Hand-over after the visit to the chiller maker.

They build thermo chillers for etch and deposition tools and need the circuit board that links display panel, machine wiring and process tool: 3,000 a year, at most €60 each, built and tested.

**Its work.** It reads switches on 24 V (within 10%), whose contacts need 4 mA to stay clean, plus temperature and pressure sensors. It drives an expansion valve and up to seven tool relays at once (0.32 A together), sends the pump inverter 4 to 20 mA and talks RS-485 to the tool. Outputs stay off during a restart. A short in the tool wiring must not burn the board. The 24 V wiring stays isolated from the 5 V electronics and passes 500 V. The panel supplies the 5 V, 500 mA at most.

**Its place.** Four M3 spacers on 140 x 90 mm; some boxes have the lower pair 5 mm higher. Measured from the lower left spacer in its usual place, seen from the front:
- A base board stands 11.8 mm behind ours and ends 75 mm up. Its keyed IEC 60603-13 pin plugs are centred at (40.7, 1), 2x20, and (109.3, 1), 2x13.
- The panel's 2x20 plug arrives from the front at (33.8, 88.7).
- A latching 2x3 sensor plug, 3.81 mm pitch, and a 10-way IEC 60603-13 service ribbon come from above.
- Room: 165 mm between walls, 130 mm up, 11 mm in front besides the panel's plug, 20 mm behind above the base board.

Mass at most 90 g. Cabinet air is still, 5 to 50 °C, and the compressor shakes the box. The service plug must not shake out, nor need a tug on its ribbon to come off. Service staff exchange the board whole. Sister models will want other plugs on the same bare board.

**Us.** An electronics contract manufacturer: cable making, box building, coating, placement and soldering lines, test. Our suppliers cover sheet metal, mouldings, circuit boards, components, turned parts and labels.

**Design reasoning**

**Three supplies, one board**

The plugs already sort the circuit. Machine and tool wiring arrive at the lower edge on 24 V; the panel's 5 V arrives at the top. So logic goes above, field circuits below, and a copper-free band runs across between them.

I first consider two boards, one for each voltage. Stacked in front on the same kind of socket, the second would need 9.3 mm of socket, about 2.5 mm of pin strip and 1.6 mm of board: 13.4 mm, where I have 11. It would also need another pair of connectors out of the €60. One board it is.

The spacers set the outline. With its edges 5 mm from the centres of the outer holes the board is 150 x 100 mm, which leaves 15 mm of the room between the walls. From here I measure from its lower left corner, 5 mm left of and below the first spacer. Holes are 3.2 mm for M3. The boxes with the higher lower pair get two more holes at y = 10; 1.8 mm of board remains between these and the ones at y = 5.

**How thick**

The push that bends the mounted board most comes when someone fits the panel's plug. At roughly 1 N a contact that is 40 N, 33.8 mm from one upper spacer and 106.2 mm from the other. The moment is 40 x 33.8 x 106.2 / 140 = 1,026 N mm. The plug sits near the upper edge, so I count on only the upper 50 mm of board, less two 1 mm holes: a 1.6 mm sheet sees 1,026 / (48 x 1.6² / 6) = 50 MPa. That is low for FR4, but the board still bends 3 to 4 mm, and soldered ceramic parts dislike bending.

A 2.4 mm board would be stiffer. It adds 150 x 100 x 0.8 mm at 1.85 g/cm³, or 22 g, to an estimated 76 g, and 98 g breaks the 90 g limit. I stay at 1.6 mm. The base board ends at y = 80, so a finger can support the back of the panel socket while the plug goes in. That goes into the service instructions. The socket's 40 soldered tails stick out 1.4 mm just where the finger presses and could pierce it, so a smooth moulded cover, 54 x 8.4 mm and 3 mm high, is glued over them. Its pocket is 2 mm deep and stays 0.6 mm clear of the tails, and its rim passes the push to the board. Its plain mould, at, say, €3,000, adds €1 a board in the first year.

The board is four-layer FR4: signals outside, split ground and supply planes inside. Two layers would force signals to cut up the planes that I also want for spreading heat. Six would cost more and I have no need for them.

**Crossing the band**

Each switch input drives a photocoupler's LED through 4.7 kilohms. At 21.6 V, less 1.2 V for the LED and 0.5 V for a diode that guards against a reversed supply, that gives 19.9 / 4,700 = 4.2 mA, only just above the 4 mA the contacts want. An ordinary digital isolator would need a supply and a load resistor on the field side; the coupler runs from the switch line itself.

Outputs cross the same way. The processor sinks LED current, so while it restarts its pins float, the LEDs are dark and the loads are off. The tool drivers share one current trip, estimated at 0.40 A hot and 0.51 A cold, above the 0.32 A of seven relays. It is cheaper than a trip for each output, but one short turns every tool output off until the tool's 24 V has been removed. A transmitter powered from the pump inverter's own loop makes the 4 to 20 mA. A small isolating converter feeds the RS-485 port.

**Sockets toward the base, headers toward the top**

The base board stands 11.8 mm behind. Sockets 9.3 mm high leave 2.5 mm for the plastic strip of its pin plugs. I use a 2x20 at (45.7, 6) and a 2x13 at (114.3, 6), both on the back, and a second 2x20 on the front at (38.8, 93.7) for the panel. All are keyed.

The sensor header is the tall one. Stood upright, a housing 25 mm long would overrun the 20 mm behind the board before its cable even bends. Laid down as an angled header it stands 17.6 mm high. That is too much for the front, with 11 mm, and too much over the base board, so it sits on the back with its housing starting at y = 82.6, 2.6 mm above the base board's edge. Its mouth faces up, 7.6 mm beyond the board. Two barbed legs hold it for soldering and then share the pull of the cable with the six tails.

For the service ribbon, a plain pin header is cheapest, but friction alone would hold its plug against the compressor's shaking, and people would pull it off by the ribbon. I choose an angled header with two latch levers. Shut, each hook reaches about 1.2 mm over the end of the plug, and a small nub on each flank clicks into the slot wall. Swung out 40 degrees, the levers' feet lift the plug about 2.9 mm of the 5.6 mm that the pins stand up; the rest is drawn by the plug's body. The open levers span about 50 mm and clear the sensor header by 8.7 mm.

I could have that header moulded to suit. Moulds for shroud and lever at, say, €30,000 come to €10 a board in the first year, a sixth of the price. All five connectors are therefore catalogue parts: housings in glass-filled PBT, phosphor bronze contacts in the sockets, brass pins and tabs in the headers.

**Holes, including empty ones**

The ribbon pins are 0.64 mm square, 0.91 mm across the corners, and the socket tails 0.75 x 0.4 mm, 0.85 mm across. Both take 1.0 mm plated holes. The sensor tabs' tails, 0.94 mm across, take 1.1 mm. The barbed legs take 2.8 mm; their barbs measure 3.0 mm and spring out on the front face.

For the sister models I drill further sites: a single-row sensor header inside the footprint of the present one, a serial plug, a 2x10 expansion field and two small supply plugs. They take area on every board, but one bare board then serves all models.

**Soldering both faces**

A board house etches, presses, drills, plates and routs the board. We print, place and reflow the front, turn it, and do the back, which carries the heavier parts and so is soldered last. Four fiducials on the front and three on the back guide the machines.

A solder wave would wash over surface parts on either face, so the connectors are soldered selectively. The four back ones go in first, then the panel socket from the front. Its nearest tails are 5.6 mm from the ribbon header's shroud, which leaves the nozzle some room. Then we load the firmware through the ribbon header and test every channel. Last, the cover is glued over the panel socket's tails with neutral-cure silicone.

**Against the brief**

- Spacers, base board and panel plug: met; holes and sockets are on the given centres, with both lower spacer positions.
- Between walls: met, 150 of 165 mm.
- Upward: met by the board itself. With levers shut the top is 119 mm above the lower edge, 114 mm above the lower spacers, of 130; open it is lower. The sensor plug and its cable's bend have 27.4 mm above the header's mouth; whether that is enough is to be worked out.
- In front: met, 9.3 of 11 mm. Behind: met, 17.6 of 20 mm.
- Mass: met by estimate, 76 of 90 g.
- 5 V supply: met by calculation, 1.8 W / 5 V = 0.36 A of 0.5 A; to be measured.
- Switch current: not shown yet. 4.2 mA at the lowest supply leaves little for tolerances. With a 1% resistor, LED and diode may drop 2.6 V together; if their data sheets allow more, the resistor must be smaller.
- Seven relays and the short: to be tested. The hot trip point has only 0.08 A in hand, so first samples are measured hot and cold.
- Valve drive, sensor readings, 4 to 20 mA, RS-485 and outputs off in restart: to be tested.
- 500 V: to be tested. The planes are to stand 3 mm apart, 2 mm at least at the couplers.
- 5 to 50 °C: to be tested. With every line on, 1.8 + 4.3 = 6.1 W over 0.03 m² of surface at 10 W/m²K warms the board by about 20 K. The input resistors may reach some 106 °C and the nearest electrolytics 85 °C, so those are 105 °C types. This is the hottest corner of the design.
- Service plug: hooks hold it and levers start it off; shaking is to be tested. The header has no legs of its own, so its ten tails carry the pull.
- Sensor plug: met, 2x3 tabs at 3.81 mm, mouth up, two catches for its latches.
- Shaking of the whole board: open. Its resonance on the spacers is to be calculated, then the solder joints tested.
- Exchange: open. At 1 N a contact, fitting a board takes 66 N, pressed over the lower sockets' 66 bare tails. These need covers too, which aren't in the model yet.
- Sister models: the holes are there for the plugs listed above; room for their housings is to be checked.
- €60: not costed; parts, assembly and test must be priced before release. Catalogue connectors, four layers and one bare board for all models serve it.

design.py (build123d, millimetres) builds the pieces and their assembly, and ends with product, the parts list, where each made piece names the folder of its shop programs. Its other words: bodies: what moves as one, the first standing still; joins: how the copies of a body hold; joints: a tree, each at 0 in the pose drawn; holds_by: the pair that keeps a setting, or hand, or load; stops: copies that meet at the end of a range; order: each copy with the way it comes from, and how far; show: about six seconds of the product at work; stands: false if it is held, hung or bolted down; mounted: what a wall, door or bench holds; part_of: the larger machine; yearly: how many are made in a year; spec: the ratings, loads, sizes and flows of such a product.

FILE: design.py
from build123d import *

# Board: x along it, y up from its lower edge, z from its back to its front
LENGTH, HEIGHT, THICK = 150, 100, 1.6
MOUNT_D, INSET = 3.2, 5  # M3 clearance, ISO 273
MOUNTS = [(x, y) for x in (INSET, LENGTH - INSET) for y in (INSET, 2 * INSET, HEIGHT - INSET)]
PITCH, PIN = 2.54, 0.64  # grid and square pin of IEC 60603-13
PIN_HOLE, TAIL = 1.0, 3.0
DISPLAY_AT, MACHINE_AT, TOOL_AT = (38.8, 93.7), (45.7, 6), (114.3, 6)
RIBBON_AT, POWER_AT = (84.9, 94), (128.5, 85.1)
FIDUCIALS = [(INSET, 89), (LENGTH - INSET, 89), (LENGTH - INSET, 44), (11, INSET)]
BACK_FIDUCIALS = [(8.5, 89), (LENGTH - 8.5, 89), (14.5, 4)]  # plain dots beside the front ones
REGISTER_X, REGISTER_Y = (26.9, 53.7, 67.7, 81.8), 77.4
LOW_ROW, STEP_ROW, HIGH_ROW, QUAD_PITCH = 30.2, 41.5, 38.5, 10.8

# Stacking sockets. The base board stands 11.8 behind and ends under y = 80, clear of the tall header
SOCKET_END, SOCKET_W, SOCKET_H, FOOT_H = 3.5, 6, 9.3, 2.4
KEY_W, KEY_OUT = 3.8, 1.2  # centre key, IEC 60603-13
LEAD_IN, LEAD_H, CHANNEL_W, GROOVE_W, GROOVE_DEEP = 0.7, 2, 3.3, 1.1, 0.75
MOUTH, FUNNEL, MOUTH_DEEP = 1.0, 0.4, 6.2
TAIL_W, TAIL_T = 0.75, 0.4
COVER_L, COVER_W, COVER_H, COVER_WALL, COVER_DEEP = 54, 8.4, 3, 1.5, 2  # keeps fingers off the panel socket's tails
WINDOWS = {20: [(5, 5), (15.1, 5), (25.2, 5), (35.3, 5), (45.4, 7)],  # between the feet: start, width
           13: [(5, 5), (15.1, 7), (27.4, 7)]}

# Ribbon header: y from the middle of its tails, z from the board
SHROUD_L, SHROUD_TIP, SHROUD_H, RIB_H = 32, 24.2, 8.6, 0.6
SHROUD_BACK, SHROUD_FRONT, WALL_BACK = -2.5, 14.7, 3
EAR_X, STEP_W, STEP_DEEP, RIB_CHAMFER = 8, 4.6, 1.7, 0.5
NOTCH_Y, NOTCH_ROOT, NOTCH_TOP = 11.4, 14.4, 17.2
SLOT_X, PIN_TIP = 6, 11.3
PLUG_L, PLUG_W, PLUG_H = 17.9, 6.4, 14.6  # room for a 10-way plug of IEC 60603-13 with strain relief
PLUG_FLOOR, PLUG_Z = 5.7, 4.6
PIVOT_X, PIVOT_Y, PIVOT_D = 11, 7.3, 1.0
LEVER_T, LEVER_FOOT, LEVER_PLAY, SWING = 3.2, 3, 0.1, 40
TEETH, TOOTH_PITCH = 7, 0.7
TEETH_AT, CHEEK_AT, DIMPLE_AT = (0.5, 16.2), (-0.6, 8.9), (0.4, 13.8)
NUB_Y, NUB_R, NUB_H = 6, 1.2, 0.3  # a nub on each flank clicks into the slot's wall when the lever is shut
NUB_Z = LEVER_T / 2 + NUB_H - NUB_R

# Header for the sensors and their power: the same axes
POWER_W, POWER_L, POWER_H, POWER_BACK, POWER_WALL, SILL = 20, 25, 17.6, -2.5, 1, 2.9
TAB_PITCH, TAB_W, TAB_T, TAB_TAIL, TAB_HOLE = 3.81, 1.6, 0.5, 0.8, 1.1
TAB_Z = (13.3, 5.7)
TAB_TIP, REAR_DEEP, MOUTH_FLOOR = 17, 6.5, 8
LEG_X, LEG_Y, LEG_W, LEG_T, LEG_HOLE = 7.7, 9.7, 2.6, 0.5, 2.8
LEG_IN, BARB, LEG_SLOT = 2.4, 0.2, 1.6
CATCH_Y, CATCH_OUT, CATCH_RAMP, CATCH_W = 19, 0.8, 2.4, 5  # for the two latches of the plug


def grid(at, columns, rows, dx=PITCH, dy=PITCH):
    return [(at[0] + (i - (columns - 1) / 2) * dx, at[1] + (j - (rows - 1) / 2) * dy)
            for i in range(columns) for j in range(rows)]


# Plated holes: drill, places in the order of the contacts. By the keys of IEC 60603-13, contact 1 is at the right end.
HOLES = {
    "display": (PIN_HOLE, grid(DISPLAY_AT, 20, 2, -PITCH)),
    "machine": (PIN_HOLE, grid(MACHINE_AT, 20, 2, -PITCH, -PITCH)),
    "tool": (PIN_HOLE, grid(TOOL_AT, 13, 2, -PITCH, -PITCH)),
    "ribbon": (PIN_HOLE, grid(RIBBON_AT, 5, 2, -PITCH)),
    "power": (TAB_HOLE, grid(POWER_AT, 3, 2, TAB_PITCH, TAB_PITCH)),
    "power legs": (LEG_HOLE, grid((POWER_AT[0], POWER_AT[1] + LEG_Y), 2, 1, 2 * LEG_X)),
    # Sites that stay empty on this model
    "single row power": (TAB_HOLE, grid((POWER_AT[0], 91), 3, 1, TAB_PITCH)),
    "single row legs": (2.0, grid((POWER_AT[0], 89.8), 2, 1, 14)),
    "serial": (1.8, grid((109.7, 93.9), 2, 2, 4.2, 5.5)),
    "spare supply": (1.6, grid((8.5, 82.6), 2, 1, 5.5)),
    "expansion": (PIN_HOLE, grid((4.4, 60.8), 2, 10)),
    "backup": (1.4, grid((15, 64.8), 2, 1, 5)),
}


def make_board():
    with BuildPart() as board:
        with BuildSketch():
            Rectangle(LENGTH, HEIGHT, align=Align.MIN)
            for drill, places in [(MOUNT_D, MOUNTS), *HOLES.values()]:
                with Locations(places):
                    Circle(drill / 2, mode=Mode.SUBTRACT)
        extrude(amount=THICK)
    return board.part


UP = (Align.CENTER, Align.CENTER, Align.MIN)
AHEAD = (Align.CENTER, Align.MIN, Align.CENTER)
AHEAD_UP = (Align.CENTER, Align.MIN, Align.MIN)


def make_socket(columns):
    half_span = (columns - 1) * PITCH / 2
    half = half_span + SOCKET_END
    with BuildPart() as socket:
        with BuildSketch(Plane.XZ):  # lead-in at both ends
            Polygon((0, 0), (half, 0), (half, SOCKET_H - LEAD_H), (half - LEAD_IN, SOCKET_H), (0, SOCKET_H), align=None)
            mirror(about=Plane.YZ)
            for start, width in WINDOWS[columns]:
                with Locations((half - start, 0)):
                    Rectangle(width, FOOT_H, align=(Align.MAX, Align.MIN), mode=Mode.SUBTRACT)
        extrude(amount=SOCKET_W / 2, both=True)
        Box(2 * half, CHANNEL_W, FOOT_H, align=UP, mode=Mode.SUBTRACT)  # wash channel
        with Locations((0, -SOCKET_W / 2 - KEY_OUT, FOOT_H)):
            Box(KEY_W, KEY_OUT, SOCKET_H - FOOT_H, align=AHEAD_UP)
        with Locations((PITCH / 2 - half_span, -SOCKET_W / 2), (half_span - 1.5 * PITCH, -SOCKET_W / 2)):
            Box(GROOVE_W, 2 * GROOVE_DEEP, SOCKET_H, align=UP, mode=Mode.SUBTRACT)  # coding grooves
        with BuildSketch(Plane.XY.offset(SOCKET_H)):  # funnels
            with GridLocations(PITCH, PITCH, columns, 2):
                Rectangle(MOUTH + 2 * FUNNEL, MOUTH + 2 * FUNNEL)
        extrude(amount=-FUNNEL, taper=45, mode=Mode.SUBTRACT)
        with Locations((0, 0, SOCKET_H - MOUTH_DEEP)), GridLocations(PITCH, PITCH, columns, 2):
            Box(MOUTH, MOUTH, MOUTH_DEEP, align=UP, mode=Mode.SUBTRACT)
            Box(TAIL_W, TAIL_T, FOOT_H, mode=Mode.SUBTRACT)
    return socket.part


def make_socket_contact():
    floor = SOCKET_H - MOUTH_DEEP
    with BuildPart() as contact:
        with BuildSketch(Plane.XZ):  # a tail and two tines that pinch the pin, tines
            Polygon((0, -TAIL), (TAIL_W / 2, -TAIL), (TAIL_W / 2, floor), (MOUTH / 2, floor), (MOUTH / 2, floor + 4),
                    (0.25, floor + 3.4), (0.35, floor + 2.8), (0.35, floor + 0.2), (0, floor + 0.2), align=None)
            mirror(about=Plane.YZ)
        extrude(amount=TAIL_T / 2, both=True)
    return contact.part


def make_tail_cover():
    with BuildPart() as cover:
        Box(COVER_L, COVER_W, COVER_H, align=UP)
        fillet([edge for level in (1, -1) for edge in cover.edges().group_by(Axis.Z)[level]], 0.8)  # all but the rim
        Box(COVER_L - 2 * COVER_WALL, COVER_W - 2 * COVER_WALL, COVER_DEEP, align=UP, mode=Mode.SUBTRACT)
    return cover.part


def make_ribbon_shroud():
    slot_floor = PIVOT_Y - LEVER_FOOT
    depth = SHROUD_FRONT - SHROUD_BACK
    with BuildPart() as shroud:
        with BuildSketch(Plane.XY.offset(RIB_H)):
            Polygon((0, WALL_BACK), (EAR_X, WALL_BACK), (EAR_X, SHROUD_BACK), (SHROUD_L / 2, SHROUD_BACK),
                    (SHROUD_L / 2, slot_floor), (SHROUD_TIP / 2, SHROUD_FRONT), (NOTCH_TOP / 2, SHROUD_FRONT),
                    (NOTCH_ROOT / 2, NOTCH_Y), (0, NOTCH_Y), align=None)
            mirror(about=Plane.YZ)
        extrude(amount=SHROUD_H - RIB_H)
        with Locations((0, SHROUD_BACK)), GridLocations(2 * PIVOT_X, 0, 2, 1):  # ribs that stand on the board
            Box(SHROUD_TIP - 2 * PIVOT_X, depth, RIB_H, align=AHEAD_UP)
        chamfer(shroud.edges().filter_by(Axis.X).group_by(Axis.Y)[-1].group_by(Axis.Z)[0], RIB_CHAMFER)
        with Locations((PITCH / 2, WALL_BACK)):  # a thin rib between two pins
            Box(0.8, NOTCH_Y - WALL_BACK, RIB_H, align=AHEAD_UP)
        with Locations((0, PLUG_FLOOR, PLUG_Z)):
            Box(PLUG_L, depth, PLUG_W, align=AHEAD, mode=Mode.SUBTRACT)
            Box(KEY_W + 0.4, depth, SHROUD_H, align=AHEAD_UP, mode=Mode.SUBTRACT)  # key slot
        with Locations((0, slot_floor, PLUG_Z)), GridLocations(SHROUD_L, 0, 2, 1):  # lever slots
            Box(SHROUD_L - 2 * SLOT_X, depth, LEVER_T + 2 * LEVER_PLAY, align=AHEAD, mode=Mode.SUBTRACT)
        with Locations([(0, PIVOT_Y + NUB_Y, PLUG_Z + z) for z in (NUB_Z, -NUB_Z)]), GridLocations(2 * PIVOT_X, 0, 2, 1):
            Sphere(NUB_R + 0.02, mode=Mode.SUBTRACT)  # seats of the nubs
        with Locations((0, SHROUD_BACK, SHROUD_H)), GridLocations(2 * PIVOT_X, 0, 2, 1):  # steps on the ears
            Box(STEP_W, WALL_BACK - SHROUD_BACK, 2 * STEP_DEEP, align=AHEAD, mode=Mode.SUBTRACT)
        with Locations((0, PIVOT_Y)), GridLocations(2 * PIVOT_X, 0, 2, 1):
            Hole(PIVOT_D / 2)
        with BuildSketch(Plane.XZ):
            with Locations(grid((0, PLUG_Z), 5, 2)):
                Rectangle(PIN, PIN)
        extrude(amount=-PLUG_FLOOR, mode=Mode.SUBTRACT)
    return shroud.part


def make_latch_lever():
    """Drawn shut, about its pivot: ejector foot, heel, thumb pad, hook."""
    foot = PLUG_FLOOR - PIVOT_Y
    hook = foot + PLUG_H
    with BuildPart() as lever:
        with BuildSketch():
            Polygon((-1.7, foot), (-4, foot), (-4, -LEVER_FOOT), (-1.2, -LEVER_FOOT), (3.6, -0.9), (2.4, 1),
                    (2.4, 4.3), (1.6, 7.4), (1.5, 11.9), (3.6, 16.7), (3.4, 17.5), (2.5, 17.8),
                    (-1.4, 14.6), (-1.9, 14.6), (-3.3, 13.5), (-3.3, hook), (-1.7, hook), align=None)
            with Locations(Location(TEETH_AT, SWING)), GridLocations(TOOTH_PITCH, 0, TEETH, 1):
                Polygon((0, -0.6), (0.3, 0.1), (-0.3, 0.1), align=None, mode=Mode.SUBTRACT)
            Circle(PIVOT_D / 2 + 0.02, mode=Mode.SUBTRACT)
        extrude(amount=LEVER_T / 2, both=True)
        with Locations(CHEEK_AT):  # cheeks that guide the plug
            Box(2.2, 2, LEVER_T + 2)
        chamfer([edge for end in (0, -1) for edge in lever.edges().group_by(Axis.Z)[end]], 0.4)
        with Locations((0, NUB_Y, NUB_Z), (0, NUB_Y, -NUB_Z)):
            Sphere(NUB_R)
        with Locations((*DIMPLE_AT, -LEVER_T / 2)):
            Cylinder(1.1, 0.4, mode=Mode.SUBTRACT)
    return lever.part


def make_latch_pin():
    with BuildPart() as pin:
        Cylinder(PIVOT_D / 2, SHROUD_H - RIB_H, align=UP)
    return pin.part


def make_angled_pin(y, z, tip, width, thick, tail_w):
    """Rises from the board at y and turns toward the mouth at height z."""
    with BuildPart() as pin:
        with BuildLine(Plane.YZ):
            FilletPolyline((y, 0.5), (y, z), (tip, z), radius=0.8)
        with BuildSketch(Plane.XY.offset(0.5)), Locations((0, y)):
            Rectangle(width, thick)
        sweep()
        with Locations((0, y, -TAIL)):
            Box(tail_w, thick, TAIL + 0.5, align=UP)
    return pin.part


def make_power_housing():
    inside = POWER_W - 2 * POWER_WALL
    room = POWER_H - POWER_WALL - SILL
    with BuildPart() as housing:
        with Locations((0, POWER_BACK)):
            Box(POWER_W, POWER_L, POWER_H, align=AHEAD_UP)
        fillet(housing.edges().filter_by(Axis.Y), 0.4)
        with Locations((0, POWER_BACK, SILL)):
            Box(inside, REAR_DEEP, room, align=AHEAD_UP, mode=Mode.SUBTRACT)
        with Locations((0, POWER_BACK + 1.5, SILL)), GridLocations(TAB_PITCH, 0, 4, 1):  # barriers between the tabs
            Box(0.8, REAR_DEEP, room, align=AHEAD_UP)
        with Locations((0, POWER_BACK)), GridLocations(TAB_PITCH, 0, 3, 1):
            Box(TAB_W + 0.2, REAR_DEEP, SILL, align=AHEAD_UP, mode=Mode.SUBTRACT)
        with Locations((0, MOUTH_FLOOR, SILL)):  # mouth for a 2 x 3 plug of 3.81 pitch
            Box(inside, POWER_L, room, align=AHEAD_UP, mode=Mode.SUBTRACT)
            with Locations((TAB_PITCH / 2, 0)):  # polarising rib
                Box(1, POWER_BACK + POWER_L - MOUTH_FLOOR, 1, align=AHEAD_UP)
        with BuildSketch(Plane.XY.offset(sum(TAB_Z) / 2)):  # catches, ramped toward the mouth
            Polygon((inside / 2, CATCH_Y), (inside / 2, CATCH_Y + CATCH_RAMP), (inside / 2 - CATCH_OUT, CATCH_Y + 0.5),
                    (inside / 2 - CATCH_OUT, CATCH_Y), align=None)
            mirror(about=Plane.YZ)
        extrude(amount=CATCH_W / 2, both=True)
        with BuildSketch(Plane.XZ):
            with Locations([(0, z) for z in TAB_Z]), GridLocations(TAB_PITCH, 0, 3, 1):
                Rectangle(TAB_W, TAB_T)
        extrude(amount=-MOUTH_FLOOR, mode=Mode.SUBTRACT)
        with Locations((0, LEG_Y)), GridLocations(2 * LEG_X, 0, 2, 1):
            Box(LEG_W, LEG_T, LEG_IN, align=UP, mode=Mode.SUBTRACT)
    return housing.part


def make_retention_leg():
    with BuildPart() as leg:
        with BuildSketch(Plane.XZ):  # two tines whose barbs spring out beyond the board and hold it for soldering
            Polygon((0, LEG_IN), (0, -TAIL), (LEG_W / 2 - BARB, -TAIL), (LEG_W / 2 + BARB, -THICK - BARB),
                    (LEG_W / 2, -THICK + BARB), (LEG_W / 2, LEG_IN), align=None)
            mirror(about=Plane.YZ)
            with Locations((0, -TAIL)):
                SlotOverall(2 * (TAIL + LEG_IN) - LEG_SLOT, LEG_SLOT, rotation=90, mode=Mode.SUBTRACT)
        extrude(amount=LEG_T / 2, both=True)
    return leg.part


STAND = Location((0, THICK, 0), (90, 0, 0))  # on its lower edge, the front toward -y
DISPLAY = STAND * Pos(*DISPLAY_AT, THICK)
MACHINE, TOOL = (STAND * Pos(*at) * Rot(180, 0, 0) for at in (MACHINE_AT, TOOL_AT))
RIBBON, POWER, COVER = (STAND * Pos(*at) * Rot(0, 180, 0) for at in (RIBBON_AT, POWER_AT, DISPLAY_AT))
PIVOTS = [RIBBON * Pos(PIVOT_X, PIVOT_Y, PLUG_Z), RIBBON * Pos(-PIVOT_X, PIVOT_Y, PLUG_Z) * Rot(0, 180, 0)]

if __name__ == "__main__":
    socket_40, contact = make_socket(20), make_socket_contact()
    lever, latch_pin, leg = make_latch_lever(), make_latch_pin(), make_retention_leg()
    long_pin = make_angled_pin(-PITCH / 2, PLUG_Z + PITCH / 2, PIN_TIP, PIN, PIN, PIN)
    short_pin = make_angled_pin(PITCH / 2, PLUG_Z - PITCH / 2, PIN_TIP, PIN, PIN, PIN)
    long_tab = make_angled_pin(-TAB_PITCH / 2, TAB_Z[0], TAB_TIP, TAB_W, TAB_T, TAB_TAIL)
    short_tab = make_angled_pin(TAB_PITCH / 2, TAB_Z[1], TAB_TIP, TAB_W, TAB_T, TAB_TAIL)
    assembly = Compound(children=[
        STAND * make_board(),  # Board-1
        DISPLAY * socket_40,  # Socket 40-1
        MACHINE * socket_40,  # Socket 40-2
        *[at * Pos(*p) * contact for at in (DISPLAY, MACHINE) for p in grid((0, 0), 20, 2)],  # Socket 40 contact
        TOOL * make_socket(13),  # Socket 26-1
        *[TOOL * Pos(*p) * contact for p in grid((0, 0), 13, 2)],  # Socket 26 contact
        RIBBON * make_ribbon_shroud(),  # Ribbon shroud-1
        *[RIBBON * Pos(*p) * long_pin for p in grid((0, 0), 5, 1)],  # Long pin
        *[RIBBON * Pos(*p) * short_pin for p in grid((0, 0), 5, 1)],  # Short pin
        *[RIBBON * Pos(x, PIVOT_Y, RIB_H) * latch_pin for x in (PIVOT_X, -PIVOT_X)],  # Latch pin
        *[at * Rot(0, 0, -SWING) * lever for at in PIVOTS],  # Latch lever
        POWER * make_power_housing(),  # Power housing-1
        *[POWER * Pos(*p) * long_tab for p in grid((0, 0), 3, 1, TAB_PITCH)],  # Long tab
        *[POWER * Pos(*p) * short_tab for p in grid((0, 0), 3, 1, TAB_PITCH)],  # Short tab
        *[POWER * Pos(x, LEG_Y) * leg for x in (LEG_X, -LEG_X)],  # Retention leg
        COVER * make_tail_cover(),  # Tail cover-1
    ])


def copies(piece, last, first=1):
    return [f"{piece}-{n}" for n in range(first, last + 1)]


BLACK = {"finish": "#2b2b2e plastic", "material": "PBT-GF30 V0"}
GILT = {"finish": "gold", "material": "brass C260"}
TINNED = {"finish": "tin", "material": "brass C260"}
SOCKET_40_UNIT = "keyed board socket 2x20, 2.54 pitch, 1 A"
SOCKET_26_UNIT = "keyed board socket 2x13, 2.54 pitch, 1 A"
RIBBON_UNIT = "angled latch header 2x5, IEC 60603-13"
POWER_UNIT = "angled locking tab header 2x3, 3.81 pitch"
# Each connector: its housing and what that carries, its soldered metal, the side it comes from
CONNECTORS = [
    (["Socket 40-2"], copies("Socket 40 contact", 80, 41), 1),
    (["Socket 26-1"], copies("Socket 26 contact", 26), 1),
    (["Ribbon shroud-1", *copies("Latch pin", 2), *copies("Latch lever", 2)], copies("Long pin", 5) + copies("Short pin", 5), 1),
    (["Power housing-1"], copies("Long tab", 3) + copies("Short tab", 3) + copies("Retention leg", 2), 1),
    (["Socket 40-1"], copies("Socket 40 contact", 40), -1),
]
LATCHES = [("left latch", "Latch lever-1"), ("right latch", "Latch lever-2")]
MATES = [("Socket 40-1", "IEC 60603-13 socket 2x20", DISPLAY * Pos(0, 0, SOCKET_H), [0, -1, 0]),
         ("Socket 40-2", "IEC 60603-13 socket 2x20", MACHINE * Pos(0, 0, SOCKET_H), [0, 1, 0]),
         ("Socket 26-1", "IEC 60603-13 socket 2x13", TOOL * Pos(0, 0, SOCKET_H), [0, 1, 0]),
         ("Ribbon shroud-1", "IEC 60603-13 header 2x5", RIBBON * Pos(0, SHROUD_FRONT, PLUG_Z), [0, 0, 1]),
         ("Power housing-1", "tab header 2x3, 3.81 pitch", POWER * Pos(0, POWER_BACK + POWER_L, sum(TAB_Z) / 2), [0, 0, 1])]

product = {
    "name": "Chiller display interface board",
    "yearly": 3000,
    "part_of": "thermo chiller",
    "stands": False,
    "mounted": ["Board-1"],  # on the chiller's M3 spacers
    "pieces": {
        "Board": {"folder": "board", "material": "FR4", "finish": "green"},
        "Socket 40": {"bought": SOCKET_40_UNIT, **BLACK},
        "Socket 40 contact": {"bought": SOCKET_40_UNIT, **GILT, "material": "phosphor bronze"},
        "Socket 26": {"bought": SOCKET_26_UNIT, **BLACK},
        "Socket 26 contact": {"bought": SOCKET_26_UNIT, **GILT, "material": "phosphor bronze"},
        "Ribbon shroud": {"bought": RIBBON_UNIT, **BLACK},
        "Latch lever": {"bought": RIBBON_UNIT, **BLACK},
        "Latch pin": {"bought": RIBBON_UNIT, "finish": "stainless steel", "material": "stainless steel 304"},
        "Long pin": {"bought": RIBBON_UNIT, **GILT},
        "Short pin": {"bought": RIBBON_UNIT, **GILT},
        "Power housing": {"bought": POWER_UNIT, **BLACK},
        "Long tab": {"bought": POWER_UNIT, **TINNED},
        "Short tab": {"bought": POWER_UNIT, **TINNED},
        "Retention leg": {"bought": POWER_UNIT, **TINNED},
        "Tail cover": {"folder": "cover", **BLACK},
    },
    "bodies": {"board": ["Board-1"], **{name: [copy] for name, copy in LATCHES}},
    "joins": [*[[copy, "Board-1", "solder"] for _, metal, _ in CONNECTORS for copy in metal],
              ["Tail cover-1", "Board-1", "glue"]],
    "joints": [{"name": name, "type": "hinge", "on": "board", "moves": name, "at": list(at.position),
                "axis": list(at.z_axis.direction), "range": [0, SWING],  # open to shut
                "holds_by": [copy, "Ribbon shroud-1"]}
               for (name, copy), at in zip(LATCHES, PIVOTS)],
    "stops": [{"joint": name, "at": end, "between": [copy, "Ribbon shroud-1"]} for name, copy in LATCHES for end in (0, SWING)],
    "order": [{"put": ["Board-1"]},
              *[{"put": housing + metal, "from": [0, side, 0], "travel": 10} for housing, metal, side in CONNECTORS],
              {"put": ["Tail cover-1"], "from": [0, 1, 0], "travel": 10}],
    "show": [{"move": {name: angle for name, _ in LATCHES}, "seconds": 1.5} for angle in (SWING, 0, SWING, 0)],
    "spec": {"volts": 5, "watts": 1.8,  # logic and port; two isolated 24 V sides add 4.3 W with every line on
             "range_c": [5, 50], "grams": 76, "size": [LENGTH, 28.5, 114],  # 119 high with the latches shut
             "mates": [["Board-1", f"holes {LENGTH - 2 * INSET} x {HEIGHT - 2 * INSET}"],
                       *[[copy, name, list(at.position), way] for copy, name, at, way in MATES]]},
}
